# 24 V geared motor with belt pulley

**Who needs it and why**
- Builders of production machines who move loads on a toothed belt and have only 24 V at the axis.
- They want one unit that bolts on, drives the belt, reports its position and holds the load when power fails.

**Performance**
- Load on the belt: 24 kg (235 N), both directions, at 180 mm/s.
- Output: 3.4 N m continuous at 120 rpm; 11 N m peak for 2 s.
- Power off: holds a belt pull of 770 N.
- Position: 0.01 mm of belt travel per count or finer; stops repeat within 0.5 mm from either side.

**Fits the machine**
- Bracket 10 mm thick, bore 36 H8, four M4 screws on a 51.5 mm circle, reaching 8 mm into the unit.
- The unit goes in from behind with its pulley on.
- Belt: T5, 16 mm wide, centred 23 mm ahead of the mounting face. Side load there: 770 N.

**Electrical**
- One four-quadrant DC output: 24 V, 10 A for 2 s, with adjustable continuous limit.
- One switched 24 V output, 0.5 A.
- Continuous input: 90 W.
- Power connector: industrial size 3A, 4 poles + PE. Signals: 9-pole D-sub, 5 V, RS-422 A, B and index.

**Size and mass**
- Ahead of the mounting face: 45 mm. Behind it: 265 mm.
- Body diameter: 70 mm for the first 200 mm, then 90 mm.
- Connectors: within 75 mm of the axis.
- Mass: 3.5 kg.

**Environment**
- Indoors, 0 to 40 °C, dusty, no washing.
- A 50 N tug on either cable must not reach electronics.

**Volume and making**
- 400 a year.
- We turn, mill, grind and assemble. Regular suppliers cast, forge, mould, stamp, cut sheet, make gears, coat, heat-treat and build circuit boards.

## Design

## What the belt asks

1. **Pulley: 18 teeth.** 180 mm/s at 120 rpm is 90 mm a turn, or 18 teeth of T5. The pitch radius is 90 / 2π = 14.3 mm, so 235 N needs 3.4 N m, and 11 N m pulls 770 N. The toothed face is 20.5 mm wide for the 16 mm belt.

2. **One flange, 34.5 mm across.** The pulley must pass the 36 mm bracket bore, so the rim has 0.75 mm of room a side.

## One line from pulley to encoder

3. **A fast motor with a reducer.** A motor that fits the body gives about 0.17 N m from a 40 mm stack. Direct drive would need 3.4 / 0.17 = 20 times that, an 800 mm stack.

4. **Coaxial planetary gears.** A worm gear would turn the motor sideways, and its 97 mm tube alone exceeds the 70 mm allowed for the body. A single 25:1 planetary stage needs a ring with 24 times the sun's teeth: 288 teeth at module 0.8, or 230 mm. Two 5:1 stages fit a 60 mm barrel.

5. **Brake and encoder on the rotor's tail.** At the output, the brake would need 25 times the torque. An encoder of 500 lines there would give 90 / 2,000 = 0.045 mm a count, which misses the target. On the rotor it gives 90 / 50,000 = 0.0018 mm.

## A brushed motor for two wires

6. **Brushes.** The power connector has four poles and the brake takes two. A brushless motor needs three phases.

7. **Sizes.** Two ferrite arcs, 6 mm thick, sit in a steel tube of 54 mm bore. The armature is 41 mm across, with a 0.5 mm air gap, 12 slots and 22 turns a coil. Its constant is estimated at 0.064 N m/A cold and 0.058 hot. Less 0.03 N m of drag, and with 90% a stage:
   - continuous: (3.5 × 0.058 − 0.03) × 25 × 0.81 = 3.5 N m
   - peak: (10 × 0.058 − 0.03) × 25 × 0.81 = 11.1 N m

   The host's continuous limit must therefore be set to 3.5 A.

8. **Tie screws between the magnets.** Two M4 × 100 screws draw both shields onto the tube. They pass through the 50° gaps between the arcs, 1 mm clear of the armature.

## Two stages in one ring

9. **Teeth.** Sun 12, planets 18, ring 48. One broach cuts the ring for both stages, so the barrel's bore is open at both ends.

10. **Steel planets at the output, acetal at the motor.** At 11 N m each output pin carries 11 / (3 × 0.0122) = 300 N, or 150 N a mesh. With a form factor near 3, that is 3 × 150 / (9.5 × 0.8) = 59 MPa at the tooth root, close to acetal's yield. These planets are case-hardened steel on bronze bushes. The first stage carries about a fifth of the load, 59 × 9.5 / 7 / 5 / 0.9 = 18 MPa or under a third of yield, so acetal serves there and runs quietly at 1,600 rpm.

## Side load on a short shaft

11. **A 6201 inside the pilot.** It sits almost wholly within the bracket's thickness, 18.3 mm behind the belt, with a 6001 14.7 mm further back. The front bearing takes 770 × (18.3 + 14.7) / 14.7 = 1,730 N, against a static rating of 3,100 N. The next size, a 6301, is 37 mm outside and larger than the pilot.

12. **Shaft: 12 mm, 42CrMo4.** Bending at the front bearing is 770 × 18.3 / 170 mm³ = 83 MPa. With torsion, and doubled for the press fit, that is about 200 MPa; quenched and tempered, the steel bears some 450 MPa in rotating bending. The 4 × 4 × 16 key carries 11 / 0.006 = 1,830 N, or 102 MPa on 12 × 1.5 mm in the pulley, whose steel, cold-drawn, yields near 375 MPa.

## Holding without power

13. **Spring-applied brake.** Three springs of 14.5 N clamp a disc with two linings at 17 mm mean radius: 43.5 × 2 × 0.35 × 0.017 = 0.52 N m, or 12.9 N m at the pulley. A 6 W coil opens a 0.2 mm gap. Three bushes set that gap, so the brake is built and gauged on the bench. A 2 mm spring pin through hub and shaft carries the torque: 0.52 / 0.008 = 65 N at each side of the shaft, or 65 / 1.9 mm² = 34 MPa. With a single M3 set screw, the held load would depend on that screw staying tight. The friction disc covers the pin's ends, and a punch drives it out when the brushes are changed.

## Heat, dust and cables

14. **Seals.** One lip seal keeps gear grease out of the motor, another keeps lining dust off the encoder. Both are FKM. An O-ring closes the end cover.

15. **Connectors turned along the body.** A straight power connector would add a 57 mm plug outward from the tube and pass 75 mm. Angled, the closed lever's tab reaches 66 mm.

16. **Slack inside.** Motor leads run in a loop to a keyed plug, which enters through a window in the tube. The eight encoder cores hang in a bow. Cable pull ends at the magnet tube, into which the power connector is screwed, and at the D-sub bracket.

## Making 400 a year

- **Encoder housing, shields, output flange and adapter:** aluminium, turned from bar, drilled and, where they have slots or flats, milled. Casting tools have little to earn back at this volume.
- **Barrel and magnet tube:** steel tube, turned; the barrel is broached.
- **Steel gears:** hobbed and case-hardened.
- **Laminations:** 80 a motor, 32,000 a year, which pays for a die.
- **Flat washers and brake plates:** laser-cut.
- **Saddle and bracket:** milled.
- **Winding:** neither we nor our regular suppliers wind; a winder must be found.
- **Bought:** magnets, commutator, brushes, brake coil and linings, code disc, bearings, seals, connectors, pins and screws.

## Order of assembly

1. Press stack and commutator onto the shaft, wind, and press on both bearings.
2. Fit brush holder, brushes and board to the rear shield. Wires through the brushes park them 1 mm back.
3. Insert the armature, free the brushes, slide on the tube with its magnets, add the front shield and tighten the tie screws.
4. Add the adapter and press on the first sun.
5. Build the gearbox from the output flange backwards, turn it into mesh and fit four radial screws.
6. Pin the brake hub to the shaft, then fit brake, encoder housing, board, code disc, D-sub socket and cover.
7. Push in the motor plug; fit saddle, power connector, pulley and cables.

On site the unit is exchanged whole: prop the load, which the brake holds only through the belt, slacken the belt, then undo four screws and two plugs. New brushes mean removing power connector, encoder and brake in the workshop, because the motor plug holds the tube and the tie screws' heads lie under the brake.

## Check against the brief

| Target | Verdict |
|---|---|
| 3.4 N m continuous | To be tested; 3.5 N m worked. Winding estimated at 120 °C in 40 °C air on a metal bracket. Both directions are alike, with the brushes in neutral |
| 120 rpm, 180 mm/s under load | To be tested; the cold motor is the worst case: 314 rad/s × 0.064 + 3.1 A × 0.9 Ω = 22.9 V leaves 1.1 V for brushes and leads |
| 11 N m for 2 s | To be tested; 11.1 N m worked, but with a hot winding only below 76 rpm: (24 V − 10 A × 1.25 Ω) / 0.058 / 25 = 7.9 rad/s |
| Hold 770 N | To be tested; the linings hold 12.9 / 0.0143 = 900 N |
| 0.01 mm a count | Met, 0.0018 mm |
| Repeat within 0.5 mm | To be tested; gear and pin play give about 0.22 mm |
| Bracket, belt line, entry from behind | Met: 36 h8 pilot, M4 threads 8 mm deep; belt at 15 to 31 mm on teeth from 13 to 33.5 mm; 34.5 mm rim through 36 mm |
| 770 N side load | Met, static safety 1.8 |
| 90 W input | Met at the limit on the 24 V side: 84 W motor, 6 W brake (0.25 A of its output's 0.5 A). The encoder takes 0.5 W more from its 5 V; if the buyer counts that, the motor's limit must drop to 3.45 A, for 89.3 W and still 3.4 N m |
| Connectors and signals | Connectors met; RS-422 signals to be tested with the finished encoder board, whose line driver isn't in the model yet and must be added |
| 45 mm ahead, 265 mm behind | Met, 39.8 and 238.5 mm |
| Body 70, then 90 mm | Met, 62 and 79 mm, not counting the connectors' mounts |
| Connectors within 75 mm | Met with the lever closed, 66 mm; missed while it swings open, about 80 mm: 43 mm to its pivot and 37 mm on to the tab's tip. Question to the buyer, to be answered before release: is that room free while the plug is changed? |
| 3.5 kg | Met by estimate, 2.9 kg |
| Dust, 0 to 40 °C | To be tested |
| 50 N cable tug | To be tested |

**Weak spots still open**
- The 770 N side load equals the peak pull alone. Tension in the slack strand comes on top, and the belt's supplier must confirm the belt for that pull; failing that, it takes a stronger belt or a lower peak. The buyer has yet to name the tension: the front bearing reaches its static rating at 3,100 × 14.7 / 33 = 1,380 N.
- The brake gap has no adjustment. Tolerances allow 0.13 to 0.27 mm, and the hot coil is estimated to pull across 0.35 mm. That suits holding and rare emergency stops, not daily braking. At the widest gap 0.08 mm is left for wear, then new linings or shorter bushes are due; how many stops does the buyer expect?
- The encoder sits on the motor's side of the gears and cannot see their play.




design.py (build123d, millimetres) builds the pieces and their assembly, and ends with product, the parts list, where each made piece names the folder of its shop programs. Its other words: bodies: what moves as one, the first standing still; joins: how the copies of a body hold; joints: a tree, each at 0 in the pose drawn; flexible: thin and springy; stops: copies that meet at the end of a range; couples: gears, screws, belts and cables; springs: their two ends; cables: drawn only; order: each copy with the way it comes from, and how far; show: about six seconds of the product at work; stands: false if it is held, hung or bolted down; mounted: what a wall, door or bench holds; part_of: the larger machine; in_place: wound, tied or threaded where it sits; yearly: how many are made in a year; spec: the ratings, loads, sizes and flows of such a product; aside: pushed off its place meanwhile; drives: what moves each axis; tools: tool points with their payload; tolerances: datums, sizes and fits that matter, by piece. Part 1 of 3:

FILE: design.py
"""24 V brushed servo gearmotor: timing pulley, two planetary stages, motor, holding brake and encoder on one centre line."""
import itertools
import math

from build123d import *


# Pieces are drawn about z, which is the drive's axis and points to the pulley; x points to the power connector.
# A turned outline runs from front to rear as (diameter, z) or (diameter, z, chamfer).
# A hole circle is (diameter, count, first angle); a tapped hole is (thread, thread depth, drilled depth).

# Fits, on diameter
SLIP, EASY, PRESS, K5, H7, GLUE = 0.03, 0.1, 0.02, 0.005, 0.01, 0.1
LEAD_IN = 0.4
PITCH = {2.5: 0.45, 3: 0.5, 4: 0.7}
CLEAR = {2.5: 2.9, 3: 3.4, 4: 4.5}
BODY_D = 60

# Sealed bearings: bore, outside, width, inner ring's outside, outer ring's inside
B6201 = (12, 32, 10, 18.4, 18.9)
B6001 = (12, 28, 8, 17.1, 17.6)
B608 = (8, 22, 7, 12.5, 13)
B698 = (8, 19, 6, 11.5, 12)

# Gears, 5:1 a stage, greased for life
MODULE, PRESSURE_ANGLE, BACKLASH, SHIFT = 0.8, 20, 0.05, 0.3
SUN_TEETH, PLANET_TEETH = 12, 18
RING_TEETH = SUN_TEETH + 2 * PLANET_TEETH
STAGE_RATIO = 1 + RING_TEETH / SUN_TEETH
PLANET_PINS = (24.45, 3, 0)
PIN_D, FAST_PIN_L, SLOW_PIN_L = 5, 10, 14
FAST_W, SLOW_W, END_PLAY = 7, 9.5, 0.1
SUN_D = MODULE * (SUN_TEETH + 2 + 2 * SHIFT)
PLANET_D = MODULE * (PLANET_TEETH + 2)
RING_BORE, RING_ROOT = 37.5, MODULE * (RING_TEETH + 2.5 + 2 * SHIFT)
TIP_D, TIP_L, TIP_GAP = 4, 9, 0.7
SHANK_D, PLANET_BORE, PLANET_BUSH_L = 7.5, 7, 9.1
PLANET_PRESS, PLANET_PLAY, BORE_CLOSURE = 0.025, 0.05, 0.02  # a bush is bored over size by what its press fit takes back
CARRIER_D, CARRIER_T = 35, 3.5
WASHER_T, WASHER_BORE, END_WASHER_D = 0.46, 12.5, 53.6
FAST_SUN = ([(SUN_D, TIP_L, 0.3), (SUN_D, 0, 0.3)], [(TIP_D, TIP_L, 0.3), (TIP_D, 0, 0.3)])
SLOW_SUN_W = SLOW_W + WASHER_T + END_PLAY
SLOW_SUN = ([(SUN_D, SLOW_SUN_W, 0.3), (SUN_D, 0, 0.3), (SHANK_D + 2 * PRESS, 0), (SHANK_D + 2 * PRESS, -CARRIER_T, 0.3)], [])
FAST_PLANET = ([(PLANET_D, FAST_W, 0.3), (PLANET_D, 0, 0.3)], [(PIN_D + 0.1, FAST_W, 0.3), (PIN_D + 0.1, 0, 0.3)])
SLOW_PLANET = ([(PLANET_D, SLOW_W, 0.3), (PLANET_D, 0, 0.3)], [(PLANET_BORE, SLOW_W, 0.3), (PLANET_BORE, 0, 0.3)])
PLANET_BUSH = ([(PLANET_BORE + PLANET_PRESS, PLANET_BUSH_L, 0.3), (PLANET_BORE + PLANET_PRESS, 0, 0.3)],
               [(PIN_D + PLANET_PLAY + BORE_CLOSURE, PLANET_BUSH_L, 0.2), (PIN_D + PLANET_PLAY + BORE_CLOSURE, 0, 0.2)])
CARRIER = ([(CARRIER_D, CARRIER_T, 0.3), (CARRIER_D, 0, 0.3)], [])

# Output flange: pilot 36 h8 and four M4 for the host's bracket
# The 6201 in the pilot takes the belt's pull; the 6001 behind it locates the shaft, between a shoulder and a circlip
PILOT_D, PILOT_L = 36, 10.5
FLANGE_L, CARRIER_WELL_D = 20, CARRIER_D + 2
BEARING_FRONT_Z = 9.7
MOUNT_HOLES, MOUNT_TAP = (51.5, 4, 0), (4, 8, 10.5)
REGISTER_D, REGISTER_L = 57.5, FLANGE_L - 0.2  # the flange sits in the barrel's mouth
BEARING_GAP, BEARING_FLOAT = 5.7, 0.3
STEP_Z, CIRCLIP_Z = BEARING_FRONT_Z - B6201[2] - BEARING_FLOAT, BEARING_FRONT_Z - B6201[2] - BEARING_GAP
BEARING_REAR_Z = CIRCLIP_Z - B6001[2]
SHOULDER_Z, SHOULDER_BORE = BEARING_REAR_Z - 1.5, 24
CIRCLIP_D, CIRCLIP_T, CIRCLIP_GROOVE = 29.4, 1.2, 1.3  # DIN 472, 28 x 1.2
BARREL_SCREWS, BARREL_TAP, BARREL_HOLE_D = (48, 4, 45), (3, 9, 11), 4
FLANGE_DOWEL, DOWEL_D, DOWEL_L = (50, 1, 22.5), 3, 8
OUTPUT_FLANGE = (
    [(PILOT_D - SLIP, PILOT_L, 0.7), (PILOT_D - SLIP, 0), (REGISTER_D - SLIP, 0, 0.2), (REGISTER_D - SLIP, -FLANGE_L, 0.5)],
    [(B6201[1] + H7, PILOT_L, 0.3), (B6201[1] + H7, STEP_Z), (B6001[1] + H7, STEP_Z, LEAD_IN), (B6001[1] + H7, BEARING_REAR_Z), (SHOULDER_BORE, BEARING_REAR_Z),
     (SHOULDER_BORE, SHOULDER_Z), (CARRIER_WELL_D, SHOULDER_Z), (CARRIER_WELL_D, -FLANGE_L, 0.3)])

# Output carrier: shaft 12 h6 with a DIN 6885 key
OUT_D, OUT_L, COLLAR_D, COLLAR_L, PLATE_T = B6001[0], 46, 16.5, 2, 4.5
JOURNAL_L = BEARING_FRONT_Z - BEARING_REAR_Z
KEY_W, KEY_L, KEY_SEAT, KEY_Z, HUB_KEYWAY = 4, 16, 2.5, 36, 1.8
END_TAP = (4, 10, 13)
OUTPUT_CARRIER = (
    [(OUT_D - H7, OUT_L, 0.5), (OUT_D - H7, JOURNAL_L + 0.5), (OUT_D + K5, JOURNAL_L), (OUT_D + K5, 0), (COLLAR_D, 0, 0.3), (COLLAR_D, -COLLAR_L),
     (CARRIER_D, -COLLAR_L, 0.3), (CARRIER_D, -COLLAR_L - PLATE_T, 0.3)], [])
INNER_SPACER = ([(COLLAR_D, BEARING_GAP, 0.3), (COLLAR_D, 0, 0.3)], [(OUT_D + 0.1, BEARING_GAP, 0.3), (OUT_D + 0.1, 0, 0.3)])

# Pulley: T5, 18 teeth, for a 16 mm belt
BELT_PITCH, PULLEY_TEETH, PULLEY_D, PULLEY_W = 5, 18, 27.8, 20.5
GAP_W, GAP_DEPTH, GAP_ANGLE = 3.2, 1.6, 50
TOOTH_TIP_R = 0.6  # DIN 7721-2, T5
SLEEVE_L, SPIGOT_D, SPIGOT_L = 3.3, 19, 2
RIM_D, RIM_T, BOSS_D = 34.5, 1.5, 23
RETAINER_D, RETAINER_T, WELL_D, WELL_DEPTH, NOTCHES, NOTCH_D = 21, 1.5, 9.5, 1.2, (9, 2, 20), 2.4
SLEEVE = ([(COLLAR_D, SLEEVE_L, 0.3), (COLLAR_D, 0, 0.3)], [(OUT_D + 0.1, SLEEVE_L, 0.3), (OUT_D + 0.1, 0, 0.3)])
PULLEY = ([(SPIGOT_D + 2 * PRESS, PULLEY_W + SPIGOT_L, 0.3), (SPIGOT_D + 2 * PRESS, PULLEY_W), (PULLEY_D, PULLEY_W), (PULLEY_D, 0, 0.3)],
          [(OUT_D + H7, PULLEY_W + SPIGOT_L, LEAD_IN), (OUT_D + H7, 0, LEAD_IN)])
PULLEY_FLANGE = ([(BOSS_D, SPIGOT_L), (BOSS_D, RIM_T), (RIM_D, RIM_T), (RIM_D, RIM_T / 2), (PULLEY_D, 0)],
                 [(SPIGOT_D, SPIGOT_L), (SPIGOT_D, 0, LEAD_IN)])
RETAINER = ([(RETAINER_D, RETAINER_T, 0.3), (RETAINER_D, 0), (OUT_D - 0.1, 0), (OUT_D - 0.1, -2.5, LEAD_IN)],
            [(WELL_D, RETAINER_T), (WELL_D, RETAINER_T - WELL_DEPTH), (CLEAR[4], RETAINER_T - WELL_DEPTH), (CLEAR[4], -2.5)])

# Gear barrel and adapter
BARREL_L = 51 - FLANGE_L  # behind the flange
RING_L, SKIRT_D = 21.5, 54
RADIAL_SCREWS, RADIAL_FROM_SEAM, SINK_D, SUNK = 4, 5.5, 8.4, 0.3
BARREL = ([(BODY_D, REGISTER_L, 0.5), (BODY_D, -BARREL_L, 0.3)],
          [(REGISTER_D, REGISTER_L, 0.3), (REGISTER_D, 0), (RING_BORE, 0, 0.3), (RING_BORE, -RING_L, 0.3),
           (SKIRT_D, -RING_L), (SKIRT_D, -BARREL_L, LEAD_IN)])
ADAPTER_L, NECK_D, NECK_L = 28.5, 54, 2.5
ADAPTER_SPIGOT_L, ADAPTER_BORE, ADAPTER_FLOOR = 8.8, 42, 9
MOTOR_PILOT_D, MOTOR_PILOT_L, SEAL, SEAL_LIP_D = 25, 2.5, (8, 16, 5), 12
ADAPTER_SCREWS, HEAD_SLOT_W, HEAD_SLOT_DEPTH = (33, 4, 0), 7, 3.3
SEAL_SEAT_Z = MOTOR_PILOT_L + 0.5 - ADAPTER_L
ADAPTER = (
    [(SKIRT_D - EASY, ADAPTER_SPIGOT_L, 0.5), (SKIRT_D - EASY, 0), (BODY_D, 0), (BODY_D, NECK_L - ADAPTER_L, 0.5), (NECK_D, NECK_L - ADAPTER_L), (NECK_D, -ADAPTER_L, 0.3)],
    [(ADAPTER_BORE, ADAPTER_SPIGOT_L, LEAD_IN), (ADAPTER_BORE, ADAPTER_FLOOR - ADAPTER_L), (SEAL_LIP_D, ADAPTER_FLOOR - ADAPTER_L),
     (SEAL_LIP_D, SEAL_SEAT_Z + SEAL[2]), (SEAL[1], SEAL_SEAT_Z + SEAL[2]), (SEAL[1], SEAL_SEAT_Z, 0.5), (MOTOR_PILOT_D, SEAL_SEAT_Z), (MOTOR_PILOT_D, -ADAPTER_L, LEAD_IN)])

# Motor housing
FRONT_RIM, TUBE_L, REAR_RIM = 5, 97, 10
TUBE_BORE, FRONT_SPIGOT_L, REAR_SPIGOT_L, SHIELD_BORE = 54, 5, 4, 15
TUBE_MOUTH, MAGNET_SEAT_Z = 53, 75.5  # the magnets stop on the step to the narrower front bore
POLE_ANGLE = -55  # magnets and brushes, in neutral
TIE_SCREWS, TIE_L, TIE_WELL_D, TIE_WELL_DEPTH = (47, 2, POLE_ANGLE + 90), 100, 7.5, 11.5
FRONT_SEAT_Z, REAR_SEAT_Z, WAVE_BORE, WAVE_D, WAVE_T = -1, -3.1, 15, 18.8, 0.8
BRAKE_BORE, BRAKE_SPIGOT_L = 58, 3
CLOCK_PIN_D, CLOCK_PIN_L, CLOCK_PIN_Z, CLOCK_PIN_DEPTH, NOTCH_W = 2, 8, 2, 5.5, 2.1
FRONT_SHIELD = (
    [(MOTOR_PILOT_D - SLIP, MOTOR_PILOT_L, LEAD_IN), (MOTOR_PILOT_D - SLIP, 0), (BODY_D, 0, 0.5), (BODY_D, -FRONT_RIM),
     (TUBE_MOUTH - SLIP, -FRONT_RIM), (TUBE_MOUTH - SLIP, -FRONT_RIM - FRONT_SPIGOT_L, 0.3)],
    [(SHIELD_BORE, MOTOR_PILOT_L, 0.3), (SHIELD_BORE, FRONT_SEAT_Z), (B608[1] + 2 * H7, FRONT_SEAT_Z), (B608[1] + 2 * H7, -FRONT_RIM - FRONT_SPIGOT_L, 0.5)])
TUBE = ([(BODY_D, TUBE_L), (BODY_D, 0)], [(TUBE_MOUTH, TUBE_L, 0.5), (TUBE_MOUTH, MAGNET_SEAT_Z), (TUBE_BORE, MAGNET_SEAT_Z), (TUBE_BORE, 0, 0.5)])
REAR_FACE_Z = -REAR_RIM - BRAKE_SPIGOT_L
REAR_SHIELD = (
    [(TUBE_BORE - SLIP, REAR_SPIGOT_L, 0.5), (TUBE_BORE - SLIP, 0), (BODY_D, 0), (BODY_D, -REAR_RIM), (BRAKE_BORE - SLIP, -REAR_RIM), (BRAKE_BORE - SLIP, REAR_FACE_Z, 0.3)],
    [(B698[1] + 2 * H7, REAR_SPIGOT_L, 0.5), (B698[1] + 2 * H7, REAR_SEAT_Z), (SHIELD_BORE, REAR_SEAT_Z), (SHIELD_BORE, REAR_FACE_Z, 0.3)])

# Armature and magnets
MAGNET_T, MAGNET_L, MAGNET_ARC, AIR_GAP = 6, 45, 130, 0.5
STACK_D, STACK_BORE, SHEET_T, SHEETS, SLOTS = TUBE_BORE - 2 * (MAGNET_T + AIR_GAP), 10, 0.5, 80, 12
STACK_L = SHEETS * SHEET_T
SLOT = [(10.5, 1.25), (18.6, 3.4), (19.4, 1)]  # one flank: root, shoulder, mouth
SLOT_R, LINER_T, WEDGE_X, OVERHANG, END_TURNS = 0.5, 0.25, 17.6, 1, 8
COMMUTATOR_D, COMMUTATOR_L, HOOK_D, HOOK_L = 18, 17, 21, 3
STOP_D = 11  # the shaft's collar, against which stack and commutator are pressed
COIL_TURNS, WIRE_D = 22, 0.56  # lap winding, one coil a slot: 0.064 N m per ampere, 0.9 ohm

# Brush gear
BRUSH_W, BRUSH_H, BRUSH_L, BRUSH_PLAY = 5, 8, 10, 0.1
HOLDER_D, HOLDER_BORE, HOLDER_BASE, HOLDER_H, TOWER_D, TOWER_W = 53.6, 20, 3.5, 12.5, 52, 20
SPRING_SEAT_X, POCKET_W, POCKET_L = 24.5, 3.4, 9.4
BRAID_D, BRAID_X, BRUSH_WEAR, BRAID_SLOT_DEPTH = 1.2, 17, 4, 6
PARK_D, PARK_X, PARK_BACK, PARK_DEPTH = 1.5, 14.3, 1, 3  # a wire through the brush into the channel's wall holds it back while the armature goes in or out
BRAID_SLOT_X, BRAID_SLOT_W = BRAID_X + (PARK_BACK - BRUSH_WEAR) / 2, BRUSH_WEAR + PARK_BACK + BRAID_D + 0.8
TOWER_RELIEF = [(HOLDER_BORE / 2, TOWER_W / 2 - 4.5), (HOLDER_BORE / 2 + 5.5, TOWER_W / 2)]  # clears the socket's legs
HOLDER_SCREWS, HOLDER_TAP = (41, 2, 20), (2.5, 7, 9)
BRUSH_SPRING = dict(wire=0.35, outer=4.5, active_coils=9, free_length=14.5, fitted_length=SPRING_SEAT_X - COMMUTATOR_D / 2 - BRUSH_L)
HOLDER = ([(TOWER_D, HOLDER_H, 0.3), (TOWER_D, HOLDER_BASE), (HOLDER_D, HOLDER_BASE), (HOLDER_D, 0, 0.3)],
          [(HOLDER_BORE, HOLDER_H, 0.3), (HOLDER_BORE, 0, 0.3)])
BOARD_T, BRUSH_BOARD_D, BRUSH_BOARD_BORE, TIE_NOTCH_W = 1.6, 52, 20, 5.5
BRAID_PADS = {"A": (17.5, 13.5), "B": (-17.5, -13.5)}

# Motor plug and socket, MR30: the plug goes in through a window once the tube is on
PLUG_W, PLUG_H, PLUG_PITCH, PLUG_NOSE_L, PLUG_GRIP_L, LEAD_D = 11.5, 5.2, 3.5, 6, 8, 1.6
LEGS_R, LEG_D, LEG_L, MOTOR_SOCKET_L = 12.2, 1.6, 4.2, 9
PLUG_WINDOW, PLUG_Z = (14.5, 6.4), REAR_SPIGOT_L + HOLDER_H - PLUG_H / 2  # from the tube's rear end

# Spring-applied brake: a unit of its own that sits with its skirt on the rear shield; 3 x 14.5 N on two linings hold 0.5 N m
BRAKE_D, BRAKE_SKIRT_L, BRAKE_BODY_L, BRAKE_LEAD_Z, BRAKE_LEAD_D, BRAKE_LEAD_HOLE = 62, 13, 15, -7, 3.5, 5
COIL_BORE, COIL_D, COIL_DEPTH, COIL_L, STUB_L = 26, 41, 12, 11.5, 2
LEAD_SLOT_W, LEAD_SLOT_END, LEAD_SLOT_DEPTH = 6.4, 28, 9.5  # open to the pole face, so that the coil goes in with its lead on
BRAKE_SCREWS, BRAKE_TAP, BRAKE_WELL_D, BRAKE_WELL_DEPTH, SCREW_NOTCH_W = (49, 3, 15), (3, 9.5, 11.5), 6, 3.3, 4
COUNTER_SCREWS, COUNTER_TAP, HEAD_POCKET_D = (49, 3, 70), (3, 7.5, 9.5), 6.5  # their heads clock the brake on the rear shield
BRAKE_SPRINGS, SPRING_POCKET_D, SPRING_POCKET_DEPTH = (49, 3, 100), 5.4, 9
PLATE_D, PLATE_BORE, COUNTER_D, COUNTER_T, ARMATURE_T, BRAKE_GAP = 55, 20, 57, 2.28, 3.2, 0.2
DISC_D, DISC_T, LINING_BORE, LINING_T, LINING_WEAR = 42, 4, 26, 1, 0.5
BOND_T = 0.1  # epoxy under each lining, cured between platens on stops that hold the lined disc's thickness to +-0.02
LINING_SEAT = LINING_T + BOND_T
HUB_AF, HUB_L, HUB_PLAY, HUB_NECK_D, HUB_NECK_L, HUB_GAP = 16, 8, 0.1, 11, 11.5, 0.2  # the neck ends short of the tail bearing, so that the pin's holes can meet
HEX_RELIEFS, RELIEF_D = (18, 6, 0), 2.5
HUB_PIN_D, HUB_PIN_L, HUB_PIN_ANGLE = 2, 14, 90  # through two flats of the hub, under the friction disc
BUSH_D, BUSH_BORE, BUSH_PLAY, BUSH_SEAT_D, BUSH_SEAT_DEPTH = 6, 3.2, 0.3, 5.1, 2.3
BUSH_RELIEF_D, BUSH_RELIEF_W = 4.8, 0.5  # lets the bush's shoulder lie flat on the pole face
BUSH_L = DISC_T + ARMATURE_T + BRAKE_GAP
BRAKE_SPRING = dict(wire=0.7, outer=5, active_coils=7, free_length=12.5, fitted_length=SPRING_POCKET_DEPTH + BRAKE_GAP)
CENTRING_D, CENTRING_L, DUST_SEAL_Z = 20, 1.5, -0.5  # a lip seal keeps the linings' dust from the encoder
BRAKE_BODY = (
    [(BRAKE_D, BRAKE_SKIRT_L, 0.3), (BRAKE_D, -BRAKE_BODY_L, 0.3), (CENTRING_D - SLIP, -BRAKE_BODY_L), (CENTRING_D - SLIP, -BRAKE_BODY_L - CENTRING_L, 0.3)],
    [(BRAKE_BORE, BRAKE_SKIRT_L, 0.3), (BRAKE_BORE, 0), (SEAL[1], 0, 0.5), (SEAL[1], DUST_SEAL_Z - SEAL[2]), (SEAL_LIP_D, DUST_SEAL_Z - SEAL[2]),
     (SEAL_LIP_D, -BRAKE_BODY_L - CENTRING_L)])
FRICTION_DISC = ([(LINING_BORE - 2 * GLUE, DISC_T - LINING_WEAR), (LINING_BORE - 2 * GLUE, DISC_T - LINING_SEAT), (DISC_D, DISC_T - LINING_SEAT), (DISC_D, LINING_SEAT),
                  (LINING_BORE - 2 * GLUE, LINING_SEAT), (LINING_BORE - 2 * GLUE, LINING_WEAR)], [])
HUB = ([(HUB_NECK_D, HUB_L + HUB_NECK_L, 0.3), (HUB_NECK_D, HUB_L), (HUB_AF + 1, HUB_L), (HUB_AF + 3, HUB_L - 0.6), (HUB_AF + 3, 1.2), (HUB_AF - 1, 0)],
       [(B608[0] + H7, HUB_L + HUB_NECK_L, 0.3), (B608[0] + H7, 0, 0.3)])
BUSH = ([(BUSH_D, BUSH_L, 0.3), (BUSH_D, 0), (BUSH_SEAT_D - EASY, 0), (BUSH_SEAT_D - EASY, 0.3 - BUSH_SEAT_DEPTH, 0.3)],
        [(BUSH_BORE, BUSH_L, 0.3), (BUSH_BORE, 0.3 - BUSH_SEAT_DEPTH)])

# Encoder: the housing's own x points to the D-sub
ENCODER_D, ENCODER_L, DSUB_ANGLE = 79, 12, -63
PUSH_HOLES, PUSH_HOLE_D = (66, 2, 90), 3  # a pin through these lifts the cover
COVER_SCREWS, COVER_TAP = (67.5, 4, 45), (3, 6.5, 8.5)
FLOOR_T, LEDGE_Z, LEDGE_BORE, ENCODER_BORE = 2, -4.5, 43, 54.2  # the bore centres the board
COVER_D, COVER_T, CROWN_D, CROWN_L, CROWN_BORE, CROWN_T = 74, 3, 60, 4, 50, 2
COVER_SPIGOT_L, O_RING, O_GROOVE_W, O_GROOVE_DEPTH = 1.5, (56, 1.5), 2.1, 1.15  # a face seal, which doesn't hold the cover back
HOUSING_SCREWS, HOUSING_TAP, HOUSING_WELL_D, HOUSING_WELL_DEPTH = (47, 3, 45), (3, 7, 9), 6, 2
BOARD_SCREWS, BOARD_TURN, ENCODER_BOARD_D, ENCODER_BOARD_BORE = (48.5, 3, 60), 90, 54, 10
TAIL_D, CODE_D, CODE_T, CODE_GAP, TRACK_R, SENSOR = 6, 26, 0.6, 1, 11, (3.4, 4, 1)  # the disc stops on the shaft's shoulder, at its gap
CODE_HUB_D, CODE_HUB_L, CODE_SCREW_Z = 12, 8, -5.4  # the set screw stands clear of the housing's rim
SOCKET_R, SOCKET, SOCKET_PITCH, CORES, CORE_D = 19.5, (3.2, 11.8, 5.7), 1.25, 8, 0.7
BRACKET_X, CORE_WINDOW, CORE_WINDOW_Z = 36, (14.5, 3.8), -8  # the plug of the cores passes the window
ENCODER_HOUSING = (
    [(ENCODER_D, 0, 0.5), (ENCODER_D, -ENCODER_L, 0.8)],
    [(CENTRING_D, 0, LEAD_IN), (CENTRING_D, -FLOOR_T), (LEDGE_BORE, -FLOOR_T), (LEDGE_BORE, LEDGE_Z), (ENCODER_BORE, LEDGE_Z), (ENCODER_BORE, -ENCODER_L, LEAD_IN)])
CROWN_FLOOR_Z = CROWN_T - COVER_T - CROWN_L
COVER = (
    [(ENCODER_BORE - 4 * EASY, COVER_SPIGOT_L, 0.3), (ENCODER_BORE - 4 * EASY, 0), (COVER_D, 0, 0.3), (COVER_D, -COVER_T, 0.3), (CROWN_D, -COVER_T),
     (CROWN_D, -COVER_T - CROWN_L, 1)],
    [(CROWN_BORE, COVER_SPIGOT_L, 0.3), (CROWN_BORE, CROWN_FLOOR_Z), (0, CROWN_FLOOR_Z)])

# Bracket of the D-sub socket: it lies on the housing's flat, and its leg is screwed to the housing's front
BRACKET_W, BRACKET_T, BRACKET_LEG_T, BRACKET_R = 32, 5.5, 5, BRAKE_D / 2 + 0.5
BRACKET_SCREWS, BRACKET_WELL_D, BRACKET_WELL_DEPTH = [(32, -12), (32, 12)], 5, 8
FOOT_SCREW_Z, FOOT_WELL_DEPTH, FOOT_TAP_DEPTH = -4.5, 2.7, 6

# Saddle and size 3A power connector: 21 x 21 insert, flange screws 30 apart
SADDLE_X, SADDLE_W, SADDLE_L = 31, 42, 27
LUG_Y, LUG_R, LUG_T, GASKET_T = 15, 5.5, 2.7, 0.8
CONNECTOR_X, HOUSING_W, HOUSING_TOP, HOUSING_L, LUG_Z = 45, 24, 13, 39, -28
HOUSING_FOOT = SADDLE_X + GASKET_T - CONNECTOR_X
INSERT_W, INSERT_L, CONTACT_PITCH, GLAND_X = 21, 16, 10, 1
HOOD_W, HOOD_L, HOOD_END_D, NUT_L, NUT_AF = 27, 47, 22.5, 10, 20.5
STUD_D, STUDS = 4.5, [(-2, -9), (-2, 6)]
LEVER_T, LEVER_Y = 0.8, HOOD_W / 2 + 0.2
LEVER = [(14.6, 4), (4.5, -12), (-2.5, -13.5), (-8.5, -7), (-9.5, -1), (-6, 10), (2, 12), (14.6, 12)]

# D-sub, shell size E: locking screws UNC 4-40, 25 apart
DSUB_W, DSUB_T, DSUB_L, DSUB_BODY_W, DSUB_SOCKET_L, DSUB_FOOT = 31.6, 15, 38.5, 17.5, 11.7, 8
JACK_Y, JACK_D, JACK_PITCH, JACK_SEAT_Z, JACK_HEAD_L, JACK_REACH = 12.5, 2.8, 0.635, 20, 5, 5
SHELL_W, SHELL_T, SHELL_L, SHELL_FLANGE_T, NUT_BLOCK_W, NUT_BLOCK_L = 16.3, 7.9, 6, 0.8, 6.2, 8.3
POWER_CABLE_D, SIGNAL_CABLE_D, TAPE_W, TAPE_T = 9, 8, 13, 0.2

# Stations along the axis, from the mounting face
PULLEY_Z = BEARING_FRONT_Z + SLEEVE_L
RETAINER_Z = PULLEY_Z + PULLEY_W + SPIGOT_L
PLATE_Z = BEARING_REAR_Z - COLLAR_L - PLATE_T
SLOW_Z = PLATE_Z - END_PLAY - SLOW_W
MID_WASHER_Z = SLOW_Z - END_PLAY - WASHER_T
CARRIER_Z = MID_WASHER_Z - END_PLAY - CARRIER_T
FAST_Z = CARRIER_Z - END_PLAY - FAST_W
FAST_SUN_Z = CARRIER_Z - TIP_GAP - TIP_L
END_WASHER_Z = -FLANGE_L - RING_L - WASHER_T
ADAPTER_Z = -FLANGE_L - BARREL_L
FRONT_SHIELD_Z = ADAPTER_Z - ADAPTER_L
TUBE_Z = FRONT_SHIELD_Z - FRONT_RIM - TUBE_L
SHAFT_Z = FRONT_SHIELD_Z + FRONT_SEAT_Z - B608[2]
HOLDER_Z = TUBE_Z + REAR_SPIGOT_L
COMMUTATOR_Z = HOLDER_Z + 2.8
STACK_Z = COMMUTATOR_Z + COMMUTATOR_L + END_TURNS + OVERHANG
BRUSH_Z = HOLDER_Z + HOLDER_H - (BRUSH_H + BRUSH_PLAY) / 2
REAR_BEARING_Z = TUBE_Z + REAR_SEAT_Z + WAVE_T
POLE_Z = TUBE_Z - REAR_RIM - BRAKE_SKIRT_L
COUNTER_Z = POLE_Z + BUSH_L
HUB_Z = REAR_BEARING_Z - HUB_GAP - HUB_NECK_L - HUB_L
ENCODER_Z = POLE_Z - BRAKE_BODY_L
ENCODER_BOARD_Z = ENCODER_Z + LEDGE_Z
CODE_Z = ENCODER_BOARD_Z - BOARD_T - SENSOR[2] - CODE_GAP
COVER_Z = ENCODER_Z - ENCODER_L
SADDLE_Z = TUBE_Z + SADDLE_L / 2

# Motor shaft, from its front shoulder
SHAFT_TIP_Z, SHAFT_SPAN = FAST_SUN_Z - SHAFT_Z, SHAFT_Z - REAR_BEARING_Z - B698[2]
SHAFT_TAIL_Z, SHAFT_END_Z, HUB_PIN_Z = CODE_Z - SHAFT_Z, CODE_Z - CODE_HUB_L - SHAFT_Z, HUB_Z + HUB_L / 2 - SHAFT_Z
STOP_FRONT_Z, STOP_REAR_Z = STACK_Z - SHAFT_Z, COMMUTATOR_Z + COMMUTATOR_L - SHAFT_Z
SHAFT = (
    [(TIP_D + PRESS, SHAFT_TIP_Z + TIP_L, 0.3), (TIP_D + PRESS, SHAFT_TIP_Z), (B608[0] - H7, SHAFT_TIP_Z, 0.8), (B608[0] - H7, B608[2] + 0.5),
     (B608[0] + K5, B608[2]), (B608[0] + K5, 0), (STACK_BORE + PRESS, 0, 0.3), (STACK_BORE + PRESS, STOP_FRONT_Z), (STOP_D, STOP_FRONT_Z),
     (STOP_D, STOP_REAR_Z), (STACK_BORE + PRESS, STOP_REAR_Z), (STACK_BORE + PRESS, -SHAFT_SPAN, 0.3), (B698[0] + K5, -SHAFT_SPAN),
     (B698[0] + K5, -SHAFT_SPAN - B698[2]), (B698[0] - H7, -SHAFT_SPAN - B698[2] - 0.5), (B698[0] - H7, SHAFT_TAIL_Z, 0.3),
     (TAIL_D - H7, SHAFT_TAIL_Z), (TAIL_D - H7, SHAFT_END_Z, 0.3)], [])

ROLL = 18
UNIT = Pos(0, 0, ENCODER_D / 2) * Rot(ROLL, 0, 0) * Plane((0, 0, 0), (0, -1, 0), (1, 0, 0)).location
FLIP, OUTWARD = Rot(180, 0, 0), Rot(0, 90, 0)
UP = (Align.CENTER, Align.CENTER, Align.MIN)


def chamfered(outline, before, after):
    """The outline with its chamfers as points; before and after are the diameters at which its end faces stop."""
    corners = [(before, outline[0][1]), *outline, (after, outline[-1][1])]
    points = []
    for last, corner, following in zip(corners, corners[1:], corners[2:]):
        d, z = corner[:2]
        for other in (last, following) if len(corner) > 2 else ():
            share = corner[2] / math.hypot((other[0] - d) / 2, other[1] - z)
            points.append((d + (other[0] - d) * share, z + (other[1] - z) * share))
        if len(corner) == 2:
            points.append((d, z))
    return points


def contours(turned):
    outside, inside = turned
    return chamfered(outside, 0, 0), chamfered(inside, 2 * ENCODER_D, 2 * ENCODER_D) if inside else []


def half_section(turned):
    outside, inside = contours(turned)
    back = ([] if inside and inside[-1][0] else [(0, outside[-1][1])]) + (inside[::-1] or [(0, outside[0][1])])
    with BuildSketch(Plane.XZ) as section:
        with BuildLine():
            Polyline([(d / 2, z) for d, z in outside + back], close=True)
        make_face()
    return section.sketch


def polar(radius, degrees):
    return radius * math.cos(math.radians(degrees)), radius * math.sin(math.radians(degrees))


def spots(circle, turn=0):
    d, count, first = circle
    return [polar(d / 2, first + turn + 360 * k / count) for k in range(count)]


def around(circle, z, facing=Rot(0, 0, 0), turn=0):
    return [Pos(x, y, z) * facing for x, y in spots(circle, turn)]


def radial(count, radius, z, first=0):
    return [Rot(0, 0, first + 360 * k / count) * Pos(radius, 0, z) * OUTWARD for k in range(count)]


def tapped(thread, depth, drilled):
    Hole(thread / 2, depth)
    Hole((thread - PITCH[thread]) / 2, drilled)


def window(size, z):
    """A slot across the axis, to be cut along x."""
    with BuildSketch(Plane.YZ) as slot:
        with Locations((0, z)):
            SlotOverall(*size)
    return slot.sketch


def notches(circle, width, turn=0):
    """Slots that run outward from a hole circle."""
    d, count, first = circle
    with BuildSketch() as slots:
        with PolarLocations((d + width) / 2, count, first + turn):
            SlotCenterToCenter(width, width)
    return slots.sketch


def flank(teeth, shift, backlash, low, high):
    """Four points of an involute flank between two radii, as (radius, degrees from the tooth's middle)."""
    angle = math.radians(PRESSURE_ANGLE)
    base = MODULE * teeth / 2 * math.cos(angle)
    half = (math.pi / 2 + 2 * shift * math.tan(angle) - backlash / MODULE) / teeth + math.tan(angle) - angle
    first, last = (math.sqrt(max((r / base) ** 2 - 1, 0)) for r in (low, high))
    rolls = [first + (last - first) * share for share in (0, 0.45, 0.75, 1)]
    return [(base * math.hypot(1, roll), math.degrees(half - roll + math.atan(roll))) for roll in rolls]


def gear_outline(teeth, side, root):
    step = 360 / teeth
    rising, falling = ([polar(r, hand * a) for r, a in side] for hand in (-1, 1))
    with BuildLine() as tooth:
        Spline(rising)
        Line(rising[-1], falling[-1])
        Spline(falling[::-1])
        ThreePointArc(falling[0], polar(root, step / 2), polar(side[0][0], step - side[0][1]))
    with BuildSketch() as outline:
        make_face([edge.rotate(Axis.Z, k * step) for k in range(teeth) for edge in tooth.edges()])
    return outline.sketch


def hob_teeth(teeth, shift, length):
    """Cuts the teeth into the blank that is being built."""
    root, tip = MODULE * (teeth / 2 - 1.25 + shift), MODULE * (teeth / 2 + 1.1 + shift)
    extrude(gear_outline(teeth, flank(teeth, shift, BACKLASH, root, tip), root), amount=length, both=True, mode=Mode.INTERSECT)


RING_FLANK = flank(RING_TEETH, SHIFT, -BACKLASH, RING_BORE / 2 - 0.1, RING_ROOT / 2)


def plain(turned):
    with BuildPart() as piece:
        revolve(half_section(turned), Axis.Z)
    return piece.part


def ring(bore, outside, length):
    with BuildPart() as piece:
        Cylinder(outside / 2, length, align=UP)
        Hole(bore / 2)
    return piece.part


# Pulley

def make_pulley():
    top = math.sqrt(PULLEY_D ** 2 - GAP_W ** 2) / 2
    floor, slope = PULLEY_D / 2 - GAP_DEPTH, math.tan(math.radians(GAP_ANGLE / 2))
    side = [(x, GAP_W / 2 + (x - top) * slope) for x in (floor, top + 1)]
    with BuildPart() as pulley:
        revolve(half_section(PULLEY), Axis.Z)
        with BuildSketch() as gap:
            Polygon(*[(x, -y) for x, y in side], *side[::-1], align=None)
            fillet(gap.vertices().group_by(Axis.X)[0], 0.5)
        with BuildSketch() as teeth:
            Circle(PULLEY_D / 2)
            with PolarLocations(0, PULLEY_TEETH):
                add(gap.sketch, mode=Mode.SUBTRACT)
            fillet(teeth.vertices().sort_by_distance((0, 0, 0))[-2 * PULLEY_TEETH:], TOOTH_TIP_R)
        extrude(teeth.sketch, amount=PULLEY_W + SPIGOT_L, mode=Mode.INTERSECT)
        with BuildSketch() as keyway:
            Rectangle(OUT_D / 2 + HUB_KEYWAY, KEY_W + SLIP, align=(Align.MIN, Align.CENTER))
        extrude(keyway.sketch, amount=PULLEY_W + SPIGOT_L, mode=Mode.SUBTRACT)
    return pulley.part


def make_pulley_flange():
    return plain(PULLEY_FLANGE)


def make_retainer():
    with BuildPart() as retainer:
        revolve(half_section(RETAINER), Axis.Z)
        with Locations(around(NOTCHES, RETAINER_T)):
            Hole(NOTCH_D / 2, WELL_DEPTH)
    return retainer.part


def make_pulley_sleeve():
    return plain(SLEEVE)


# Gearbox

def make_output_flange():
    with BuildPart() as flange:
        revolve(half_section(OUTPUT_FLANGE), Axis.Z)
        with Locations((0, 0, CIRCLIP_Z)):
            Cylinder(CIRCLIP_D / 2, CIRCLIP_GROOVE, align=UP, mode=Mode.SUBTRACT)
        with Locations(around(MOUNT_HOLES, 0)):
            tapped(*MOUNT_TAP)
        with Locations(around(BARREL_SCREWS, -FLANGE_L, FLIP)):
            tapped(*BARREL_TAP)
        with Locations(around(FLANGE_DOWEL, -FLANGE_L, FLIP)):
            Hole((DOWEL_D - PRESS) / 2, DOWEL_L / 2 + 1.5)
    return flange.part


def make_output_carrier():
    with BuildPart() as carrier:
        revolve(half_section(OUTPUT_CARRIER), Axis.Z)
        with Locations((0, 0, OUT_L)):
            tapped(*END_TAP)
        with BuildSketch(Plane.YZ.offset(OUT_D / 2 - KEY_SEAT)):
            with Locations((0, KEY_Z)):
                SlotOverall(KEY_L, KEY_W, rotation=90)
        extrude(amount=KEY_SEAT, mode=Mode.SUBTRACT)
        with Locations(around(PLANET_PINS, -COLLAR_L)):
            Hole((PIN_D - PRESS) / 2, PLATE_T)
    return carrier.part


def make_inner_spacer():
    return plain(INNER_SPACER)


def make_gear_barrel():
    with BuildPart() as barrel:
        revolve(half_section(BARREL), Axis.Z)
        extrude(gear_outline(RING_TEETH, RING_FLANK, RING_FLANK[0][0]).rotate(Axis.Z, 180 / RING_TEETH), amount=-RING_L, mode=Mode.SUBTRACT)
        with Locations(around(BARREL_SCREWS, 0)):
            Hole(BARREL_HOLE_D / 2, RING_L)
        with Locations(around(FLANGE_DOWEL, 0)):
            Hole((DOWEL_D + SLIP) / 2, DOWEL_L / 2 + 0.5)
        with Locations(radial(RADIAL_SCREWS, BODY_D / 2, RADIAL_FROM_SEAM - BARREL_L)):
            CounterSinkHole(CLEAR[4] / 2, SINK_D / 2 + SUNK, BODY_D - SKIRT_D, 90)
    return barrel.part


def make_fast_sun():
    with BuildPart() as sun:
        revolve(half_section(FAST_SUN), Axis.Z)
        hob_teeth(SUN_TEETH, SHIFT, TIP_L + 1)
    return sun.part


def make_slow_sun():
    with BuildPart() as sun:
        revolve(half_section(SLOW_SUN), Axis.Z)
        hob_teeth(SUN_TEETH, SHIFT, SLOW_SUN_W + 1)
    return sun.part


def make_fast_planet():
    with BuildPart() as planet:
        revolve(half_section(FAST_PLANET), Axis.Z)
        hob_teeth(PLANET_TEETH, 0, FAST_W + 1)
    return planet.part


def make_slow_planet():
    with BuildPart() as planet:
        revolve(half_section(SLOW_PLANET), Axis.Z)
        hob_teeth(PLANET_TEETH, 0, SLOW_W + 1)
    return planet.part


def make_planet_bush():
    return plain(PLANET_BUSH)


def make_first_carrier():
    with BuildPart() as carrier:
        revolve(half_section(CARRIER), Axis.Z)
        Hole(SHANK_D / 2)
        with Locations(around(PLANET_PINS, 0)):
            Hole((PIN_D - PRESS) / 2)
    return carrier.part


def make_thrust_washer():
    return ring(WASHER_BORE, CARRIER_D, WASHER_T)


def make_end_washer():
    with BuildPart() as washer:
        Cylinder(END_WASHER_D / 2, WASHER_T, align=UP)
        Hole(WASHER_BORE / 2)
        with Locations(around(BARREL_SCREWS, 0)):
            Hole(CLEAR[3] / 2)
    return washer.part


def make_adapter():
    with BuildPart() as adapter:
        revolve(half_section(ADAPTER), Axis.Z)
        with Locations(around(ADAPTER_SCREWS, 0)):
            Hole(CLEAR[4] / 2)
        # The heads of the barrel screws stand in these slots and clock the gearbox.
        with BuildSketch(Plane.XY.offset(ADAPTER_SPIGOT_L)):
            with PolarLocations(BARREL_SCREWS[0] / 2, *BARREL_SCREWS[1:]):
                Rectangle(SKIRT_D - ADAPTER_BORE, HEAD_SLOT_W)
        extrude(amount=-HEAD_SLOT_DEPTH, mode=Mode.SUBTRACT)
        with Locations(radial(RADIAL_SCREWS, SKIRT_D / 2, RADIAL_FROM_SEAM)):
            Hole(4 / 2, (SKIRT_D - ADAPTER_BORE) / 2 + 1)
    return adapter.part


# Motor

def make_front_shield():
    with BuildPart() as shield:
        revolve(half_section(FRONT_SHIELD), Axis.Z)
        with Locations(around(ADAPTER_SCREWS, 0) + around(TIE_SCREWS, 0)):
            Hole(4 / 2)
    return shield.part


def make_magnet_tube():
    with BuildPart() as tube:
        revolve(half_section(TUBE), Axis.Z)
        extrude(window(PLUG_WINDOW, PLUG_Z), amount=BODY_D / 2, mode=Mode.SUBTRACT)
        with BuildSketch(Plane.YZ):
            SlotCenterToCenter(2 * CLOCK_PIN_Z, NOTCH_W, rotation=90)
        extrude(amount=BODY_D / 2, mode=Mode.SUBTRACT)
        with Locations([Pos(BODY_D / 2, y, SADDLE_L / 2) * OUTWARD for y in (-LUG_Y, LUG_Y)]):
            Hole(3 / 2, BODY_D / 2)
    return tube.part


def make_rear_shield():
    with BuildPart() as shield:
        revolve(half_section(REAR_SHIELD), Axis.Z)
        with Locations(around(TIE_SCREWS, REAR_FACE_Z, FLIP)):
            CounterBoreHole(CLEAR[4] / 2, TIE_WELL_D / 2, TIE_WELL_DEPTH)
        with Locations(around(BRAKE_SCREWS, REAR_FACE_Z, FLIP)):
            tapped(*BRAKE_TAP)
        with Locations(around(COUNTER_SCREWS, REAR_FACE_Z, FLIP)):
            Hole(HEAD_POCKET_D / 2, BRAKE_WELL_DEPTH)
        with Locations(around(HOLDER_SCREWS, REAR_SPIGOT_L, turn=POLE_ANGLE)):
            tapped(*HOLDER_TAP)
        with Locations(radial(1, TUBE_BORE / 2, CLOCK_PIN_Z)):
            Hole(CLOCK_PIN_D / 2, CLOCK_PIN_DEPTH)
    return shield.part


def make_motor_shaft():
    with BuildPart() as shaft:
        revolve(half_section(SHAFT), Axis.Z)
        with Locations(radial(1, B608[0] / 2, HUB_PIN_Z)):
            Hole(HUB_PIN_D / 2)
    return shaft.part


def slot_outline(inset=0):
    with BuildSketch() as slot:
        Polygon(*[(x, -y) for x, y in SLOT], *SLOT[::-1], align=None)
        fillet(slot.vertices().filter_by_position(Axis.X, 0, SLOT[1][0]), SLOT_R)
        if inset:
            offset(amount=-inset)
    return slot.sketch


def make_lamination():
    slot = slot_outline()
    with BuildPart() as lamination:
        with BuildSketch():
            Circle(STACK_D / 2)
            Circle(STACK_BORE / 2, mode=Mode.SUBTRACT)
            with PolarLocations(0, SLOTS):
                add(slot, mode=Mode.SUBTRACT)
            with PolarLocations(STACK_D / 2, SLOTS):
                Rectangle(4, 2 * SLOT[2][1], mode=Mode.SUBTRACT)
        extrude(amount=SHEET_T)
    return lamination.part


def make_slot_liner():
    with BuildPart() as liner:
        extrude(slot_outline(0.02), amount=STACK_L + 2 * OVERHANG)
        extrude(slot_outline(LINER_T), amount=STACK_L + 2 * OVERHANG, mode=Mode.SUBTRACT)
        split(bisect_by=Plane.YZ.offset(WEDGE_X), keep=Keep.BOTTOM)
    return liner.part


def make_slot_wedge():
    with BuildPart() as wedge:
        extrude(slot_outline(0.02), amount=STACK_L + 2 * OVERHANG)
        split(bisect_by=Plane.YZ.offset(WEDGE_X), keep=Keep.TOP)
    return wedge.part


def make_winding():
    length = STACK_L + 2 * OVERHANG
    with BuildPart() as side:
        extrude(slot_outline(LINER_T), amount=length)
        split(bisect_by=Plane.YZ.offset(WEDGE_X - 0.1), keep=Keep.BOTTOM)
    with BuildPart() as winding:
        with BuildSketch(Plane.XZ) as heads:
            with Locations((STACK_BORE / 2 + 1, -END_TURNS), (STACK_BORE / 2 + 1, length)):
                Rectangle(WEDGE_X - STACK_BORE / 2 - 1, END_TURNS, align=(Align.MIN, Align.MIN))
            corners = heads.vertices().group_by(Axis.X)[-1].sort_by(Axis.Y)
            fillet([corners[0], corners[-1]], END_TURNS - 2)
        revolve(axis=Axis.Z)
        with PolarLocations(0, SLOTS):
            add(side.part)
    return winding.part


def make_commutator():
    with BuildPart() as commutator:
        revolve(half_section(([(HOOK_D, COMMUTATOR_L), (HOOK_D, COMMUTATOR_L - HOOK_L), (COMMUTATOR_D, COMMUTATOR_L - HOOK_L), (COMMUTATOR_D, 0, 0.5)],
                              [(STACK_BORE, COMMUTATOR_L, 0.2), (STACK_BORE, 0)])), Axis.Z)
        with PolarLocations(COMMUTATOR_D / 2 - 1, SLOTS):
            Box(HOOK_D, 0.5, COMMUTATOR_L, align=(Align.MIN, Align.CENTER, Align.MIN), mode=Mode.SUBTRACT)
    return commutator.part


def make_magnet():
    with BuildPart() as magnet:
        with BuildSketch(Plane.XZ.rotated((0, 0, -MAGNET_ARC / 2))):
            with Locations((TUBE_BORE / 2 - MAGNET_T, 0)):
                Rectangle(MAGNET_T - GLUE / 2, MAGNET_L, align=(Align.MIN, Align.CENTER))
        revolve(axis=Axis.Z, revolution_arc=MAGNET_ARC)
    return magnet.part


PARK_HOLES = [Rot(0, 0, turn) * Pos(PARK_X + PARK_BACK, (BRUSH_W + BRUSH_PLAY) / 2, BRUSH_Z - HOLDER_Z) * Rot(90, 0, 0) for turn in (0, 180)]


def make_brush_holder():
    with BuildPart() as holder:
        revolve(half_section(HOLDER), Axis.Z)
        with BuildSketch(Plane.XY.offset(HOLDER_BASE)):
            Circle(HOLDER_D)
            Rectangle(HOLDER_D + 2, TOWER_W, mode=Mode.SUBTRACT)
            Rectangle(HOLDER_BORE, TOWER_W)
            with PolarLocations(0, 2):
                Polygon(*TOWER_RELIEF, (HOLDER_BORE / 2, TOWER_W / 2), align=None)
        extrude(amount=HOLDER_H, mode=Mode.SUBTRACT)
        with BuildSketch(Plane.XY.offset(HOLDER_H)):
            Rectangle(2 * SPRING_SEAT_X, BRUSH_W + BRUSH_PLAY)
            with PolarLocations(SPRING_SEAT_X - POCKET_W / 2, 2):
                SlotOverall(POCKET_L, POCKET_W, rotation=90)
        extrude(amount=-BRUSH_H - BRUSH_PLAY, mode=Mode.SUBTRACT)
        with BuildSketch(Plane.XY.offset(HOLDER_H)):
            with Locations((BRAID_SLOT_X, -TOWER_W / 2), (-BRAID_SLOT_X, TOWER_W / 2)):
                Rectangle(BRAID_SLOT_W, TOWER_W)
        extrude(amount=-BRAID_SLOT_DEPTH, mode=Mode.SUBTRACT)
        with Locations(around(HOLDER_SCREWS, 0)):
            Hole(CLEAR[2.5] / 2)
        with Locations(PARK_HOLES):
            Cylinder(PARK_D / 2, 2 * PARK_DEPTH, mode=Mode.SUBTRACT)
        extrude(notches(TIE_SCREWS, TIE_NOTCH_W, -POLE_ANGLE), amount=HOLDER_BASE, mode=Mode.SUBTRACT)
    return holder.part


def make_brush():
    with BuildPart() as brush:
        Box(COMMUTATOR_D / 2 + BRUSH_L, BRUSH_W, BRUSH_H, align=(Align.MIN, Align.CENTER, Align.CENTER))
        Hole(COMMUTATOR_D / 2)
        with Locations(Pos(PARK_X, 0, 0) * Rot(90, 0, 0)):
            Hole(PARK_D / 2)
        with Locations(Pos(COMMUTATOR_D / 2 + BRUSH_L, 0, 0) * OUTWARD):
            Cylinder(1.7, 1.5, align=UP)
    return brush.part


def coil_spring(spring):
    return ring(spring["outer"] - 2 * spring["wire"], spring["outer"], spring["fitted_length"])


def make_brush_spring():
    return coil_spring(BRUSH_SPRING)


BRUSH_BOARD_HOLES = [(x, -y) for x, y in spots(HOLDER_SCREWS)]
LEG_HOLES = [tuple(Vector(LEGS_R, k * PLUG_PITCH).rotate(Axis.Z, POLE_ANGLE))[:2] for k in (1, 0, -1)]


def make_brush_board():
    with BuildPart() as board:
        with BuildSketch():
            Circle(BRUSH_BOARD_D / 2)
            Circle(BRUSH_BOARD_BORE / 2, mode=Mode.SUBTRACT)
        extrude(amount=BOARD_T)
        extrude(notches(TIE_SCREWS, TIE_NOTCH_W, -POLE_ANGLE), amount=BOARD_T, mode=Mode.SUBTRACT)
        with Locations(BRUSH_BOARD_HOLES):
            Hole(2.7 / 2)
        with Locations(LEG_HOLES):
            Hole((LEG_D + 0.3) / 2)
    return board.part


def keyed_section(x, inset):
    """The section of the motor plug, with two corners cut off so that it goes in one way only."""
    with BuildSketch(Plane((x, 0, PLUG_H / 2), (0, 1, 0), (1, 0, 0))) as section:
        Rectangle(PLUG_W - 2 * inset, PLUG_H - 2 * inset)
        chamfer(section.vertices().group_by(Axis.Y)[-1], 1.2)
    return section.sketch


def make_motor_socket():
    with BuildPart() as socket:
        extrude(keyed_section(LEG_L, 0), amount=MOTOR_SOCKET_L)
        extrude(keyed_section(LEG_L + MOTOR_SOCKET_L, 0.6), amount=-PLUG_NOSE_L, mode=Mode.SUBTRACT)
        with GridLocations(0, PLUG_PITCH, 1, 3):
            with Locations((0, 0, -BOARD_T)):
                Cylinder(LEG_D / 2, BOARD_T + (PLUG_H + LEG_D) / 2, align=UP)
            with Locations(Pos(0, 0, PLUG_H / 2) * OUTWARD):
                Cylinder(0.45 * LEG_D, LEG_L, align=UP)
    return socket.part


def make_motor_plug():
    with BuildPart() as plug:
        extrude(keyed_section(0, 0), amount=PLUG_GRIP_L)
        extrude(keyed_section(0, 0.6), amount=-PLUG_NOSE_L)
    return plug.part


# Brake

def make_brake_body():
    with BuildPart() as body:
        revolve(half_section(BRAKE_BODY), Axis.Z)
        with BuildSketch():
            Circle(COIL_D / 2)
            Circle(COIL_BORE / 2, mode=Mode.SUBTRACT)
        extrude(amount=-COIL_DEPTH, mode=Mode.SUBTRACT)
        with BuildSketch():
            with Locations((COIL_D / 2, 0)):
                SlotOverall(2 * LEAD_SLOT_END - COIL_D, LEAD_SLOT_W)
        extrude(amount=-LEAD_SLOT_DEPTH, mode=Mode.SUBTRACT)
        with Locations(around(COUNTER_SCREWS, 0)):
            Hole(BUSH_SEAT_D / 2, BUSH_SEAT_DEPTH)
            tapped(*COUNTER_TAP)
        with Locations(around(BRAKE_SPRINGS, 0)):
            Hole(SPRING_POCKET_D / 2, SPRING_POCKET_DEPTH)
        with Locations(around(BRAKE_SCREWS, -BRAKE_BODY_L, FLIP)):
            CounterBoreHole(CLEAR[3] / 2, BRAKE_WELL_D / 2, BRAKE_WELL_DEPTH)
        with Locations(around(HOUSING_SCREWS, -BRAKE_BODY_L, FLIP)):
            tapped(*HOUSING_TAP)
        with Locations(radial(1, BRAKE_D / 2, BRAKE_LEAD_Z)):
            Hole(BRAKE_LEAD_HOLE / 2, BRAKE_D / 2 - LEAD_SLOT_END + LEAD_SLOT_W / 2)
    return body.part

def make_brake_coil():
    outside, bore = COIL_D - 2 * GLUE, COIL_BORE + 2 * GLUE
    with BuildPart() as coil:
        revolve(half_section(([(outside, COIL_L, 0.5), (outside, 0, 0.5)], [(bore, COIL_L, 0.5), (bore, 0, 0.5)])), Axis.Z)
        with Locations(radial(1, COIL_D / 2, COIL_DEPTH + BRAKE_LEAD_Z)):
            Cylinder(BRAKE_LEAD_D / 2 + 0.5, 2 * STUB_L)
    return coil.part


def make_brake_armature():
    with BuildPart() as armature:
        with BuildSketch():
            Circle(PLATE_D / 2)
            Circle(PLATE_BORE / 2, mode=Mode.SUBTRACT)
        extrude(amount=ARMATURE_T)
        extrude(notches(COUNTER_SCREWS, BUSH_D + BUSH_PLAY), amount=ARMATURE_T, mode=Mode.SUBTRACT)
        extrude(notches(BRAKE_SCREWS, SCREW_NOTCH_W), amount=ARMATURE_T, mode=Mode.SUBTRACT)
    return armature.part


def make_counter_plate():
    with BuildPart() as plate:
        Cylinder(COUNTER_D / 2, COUNTER_T, align=UP)
        Hole(PLATE_BORE / 2)
        with Locations(around(COUNTER_SCREWS, 0)):
            Hole(BUSH_BORE / 2)
        extrude(notches(BRAKE_SCREWS, SCREW_NOTCH_W), amount=COUNTER_T, mode=Mode.SUBTRACT)
    return plate.part


def make_friction_disc():
    with BuildPart() as disc:
        revolve(half_section(FRICTION_DISC), Axis.Z)
        with BuildSketch():
            RegularPolygon((HUB_AF + HUB_PLAY) / 2, 6, major_radius=False)
        extrude(amount=DISC_T, mode=Mode.SUBTRACT)
        with Locations(around(HEX_RELIEFS, 0)):
            Hole(RELIEF_D / 2)
    return disc.part


def make_friction_lining():
    return ring(LINING_BORE, DISC_D, LINING_T)


def make_brake_hub():
    with BuildPart() as hub:
        revolve(half_section(HUB), Axis.Z)
        with BuildSketch():
            RegularPolygon(HUB_AF / 2, 6, major_radius=False)
        extrude(amount=HUB_L + HUB_NECK_L, mode=Mode.INTERSECT)
        with Locations(radial(1, HUB_AF / 2, HUB_L / 2, HUB_PIN_ANGLE)):
            Hole(HUB_PIN_D / 2)
    return hub.part


def make_brake_bush():
    with BuildPart() as bush:
        revolve(half_section(BUSH), Axis.Z)
        with BuildSketch():
            Circle(BUSH_D / 2)
            Circle(BUSH_RELIEF_D / 2, mode=Mode.SUBTRACT)
        extrude(amount=-BUSH_RELIEF_W, mode=Mode.SUBTRACT)
    return bush.part


def make_brake_spring():
    return coil_spring(BRAKE_SPRING)


# Encoder

def make_encoder_housing():
    with BuildPart() as housing:
        revolve(half_section(ENCODER_HOUSING), Axis.Z)
        split(bisect_by=Plane.YZ.offset(BRACKET_X), keep=Keep.BOTTOM)
        extrude(window(CORE_WINDOW, CORE_WINDOW_Z), amount=BRACKET_X, mode=Mode.SUBTRACT)
        with Locations(around(HOUSING_SCREWS, LEDGE_Z, FLIP, -DSUB_ANGLE)):
            CounterBoreHole(CLEAR[3] / 2, HOUSING_WELL_D / 2, HOUSING_WELL_DEPTH, -LEDGE_Z)
        with Locations([Pos(x, y, -ENCODER_L) * FLIP for x, y in BRACKET_SCREWS]):
            CounterBoreHole(CLEAR[2.5] / 2, BRACKET_WELL_D / 2, BRACKET_WELL_DEPTH)
        with Locations(around(BOARD_SCREWS, 0, turn=BOARD_TURN)):
            Hole(2.5 / 2)
        with Locations(around(COVER_SCREWS, -ENCODER_L, FLIP)):
            tapped(*COVER_TAP)
        with Locations(around(PUSH_HOLES, 0)):
            Hole(PUSH_HOLE_D / 2)
    return housing.part


def make_end_cover():
    with BuildPart() as cover:
        revolve(half_section(COVER), Axis.Z)
        with BuildSketch():
            Circle(O_RING[0] / 2 + O_GROOVE_W)
            Circle(O_RING[0] / 2, mode=Mode.SUBTRACT)
        extrude(amount=-O_GROOVE_DEPTH, mode=Mode.SUBTRACT)
        with Locations(around(COVER_SCREWS, 0)):
            Hole(CLEAR[3] / 2)
    return cover.part


FOOT_SCREWS = [Pos(BRACKET_X, y, FOOT_SCREW_Z) * OUTWARD * FLIP for y in (-JACK_Y, JACK_Y)]


def make_socket_bracket():
    with BuildPart() as bracket:
        with BuildSketch():
            Rectangle(BRACKET_X + BRACKET_T, BRACKET_W, align=(Align.MIN, Align.CENTER))
            Circle(BRACKET_R, mode=Mode.SUBTRACT)
        extrude(amount=BRACKET_LEG_T)
        with Locations((BRACKET_X, 0, 0)):
            Box(BRACKET_T, BRACKET_W, ENCODER_L, align=(Align.MIN, Align.CENTER, Align.MAX))
        extrude(window(CORE_WINDOW, CORE_WINDOW_Z), amount=BRACKET_X + BRACKET_T, mode=Mode.SUBTRACT)
        with Locations(FOOT_SCREWS):
            CounterBoreHole(CLEAR[2.5] / 2, BRACKET_WELL_D / 2, FOOT_WELL_DEPTH)
        with Locations(BRACKET_SCREWS):
            Hole(2.5 / 2)
    return bracket.part


def make_encoder_board():
    with BuildPart() as board:
        Cylinder(ENCODER_BOARD_D / 2, BOARD_T, align=UP)
        Hole(ENCODER_BOARD_BORE / 2)
        with Locations(spots(BOARD_SCREWS)):
            Hole(2.7 / 2)
    return board.part


def make_encoder_sensor():
    with BuildPart() as sensor:
        Box(*SENSOR, align=UP)
    return sensor.part


def make_encoder_socket():
    with BuildPart() as socket:
        Box(*SOCKET, align=UP)
        with Locations([(SOCKET[0] / 2, y, SOCKET[2] / 2) for y in (-4, 4)]):
            Box(0.8, 0.8, SOCKET[2] / 2, align=UP)
    return socket.part


def make_code_disc():
    with BuildPart() as disc:
        revolve(half_section(([(CODE_D, 0), (CODE_D, -CODE_T), (CODE_HUB_D, -CODE_T), (CODE_HUB_D, -CODE_HUB_L, 0.3)],
                              [(TAIL_D + H7, 0, 0.3), (TAIL_D + H7, -CODE_HUB_L)])), Axis.Z)
        with Locations(radial(1, CODE_HUB_D / 2, CODE_SCREW_Z)):
            Hole(3 / 2, CODE_HUB_D / 2)
    return disc.part


# Power connector

def make_saddle():
    with BuildPart() as saddle:
        with BuildSketch():
            Rectangle(SADDLE_X, SADDLE_W, align=(Align.MIN, Align.CENTER))
            Circle(BODY_D / 2, mode=Mode.SUBTRACT)
        extrude(amount=SADDLE_L)
        extrude(window(PLUG_WINDOW, PLUG_Z), amount=SADDLE_X, mode=Mode.SUBTRACT)
        with Locations([Pos(SADDLE_X, y, SADDLE_L / 2) * OUTWARD for y in (-LUG_Y, LUG_Y)]):
            Hole(CLEAR[3] / 2)
    return saddle.part
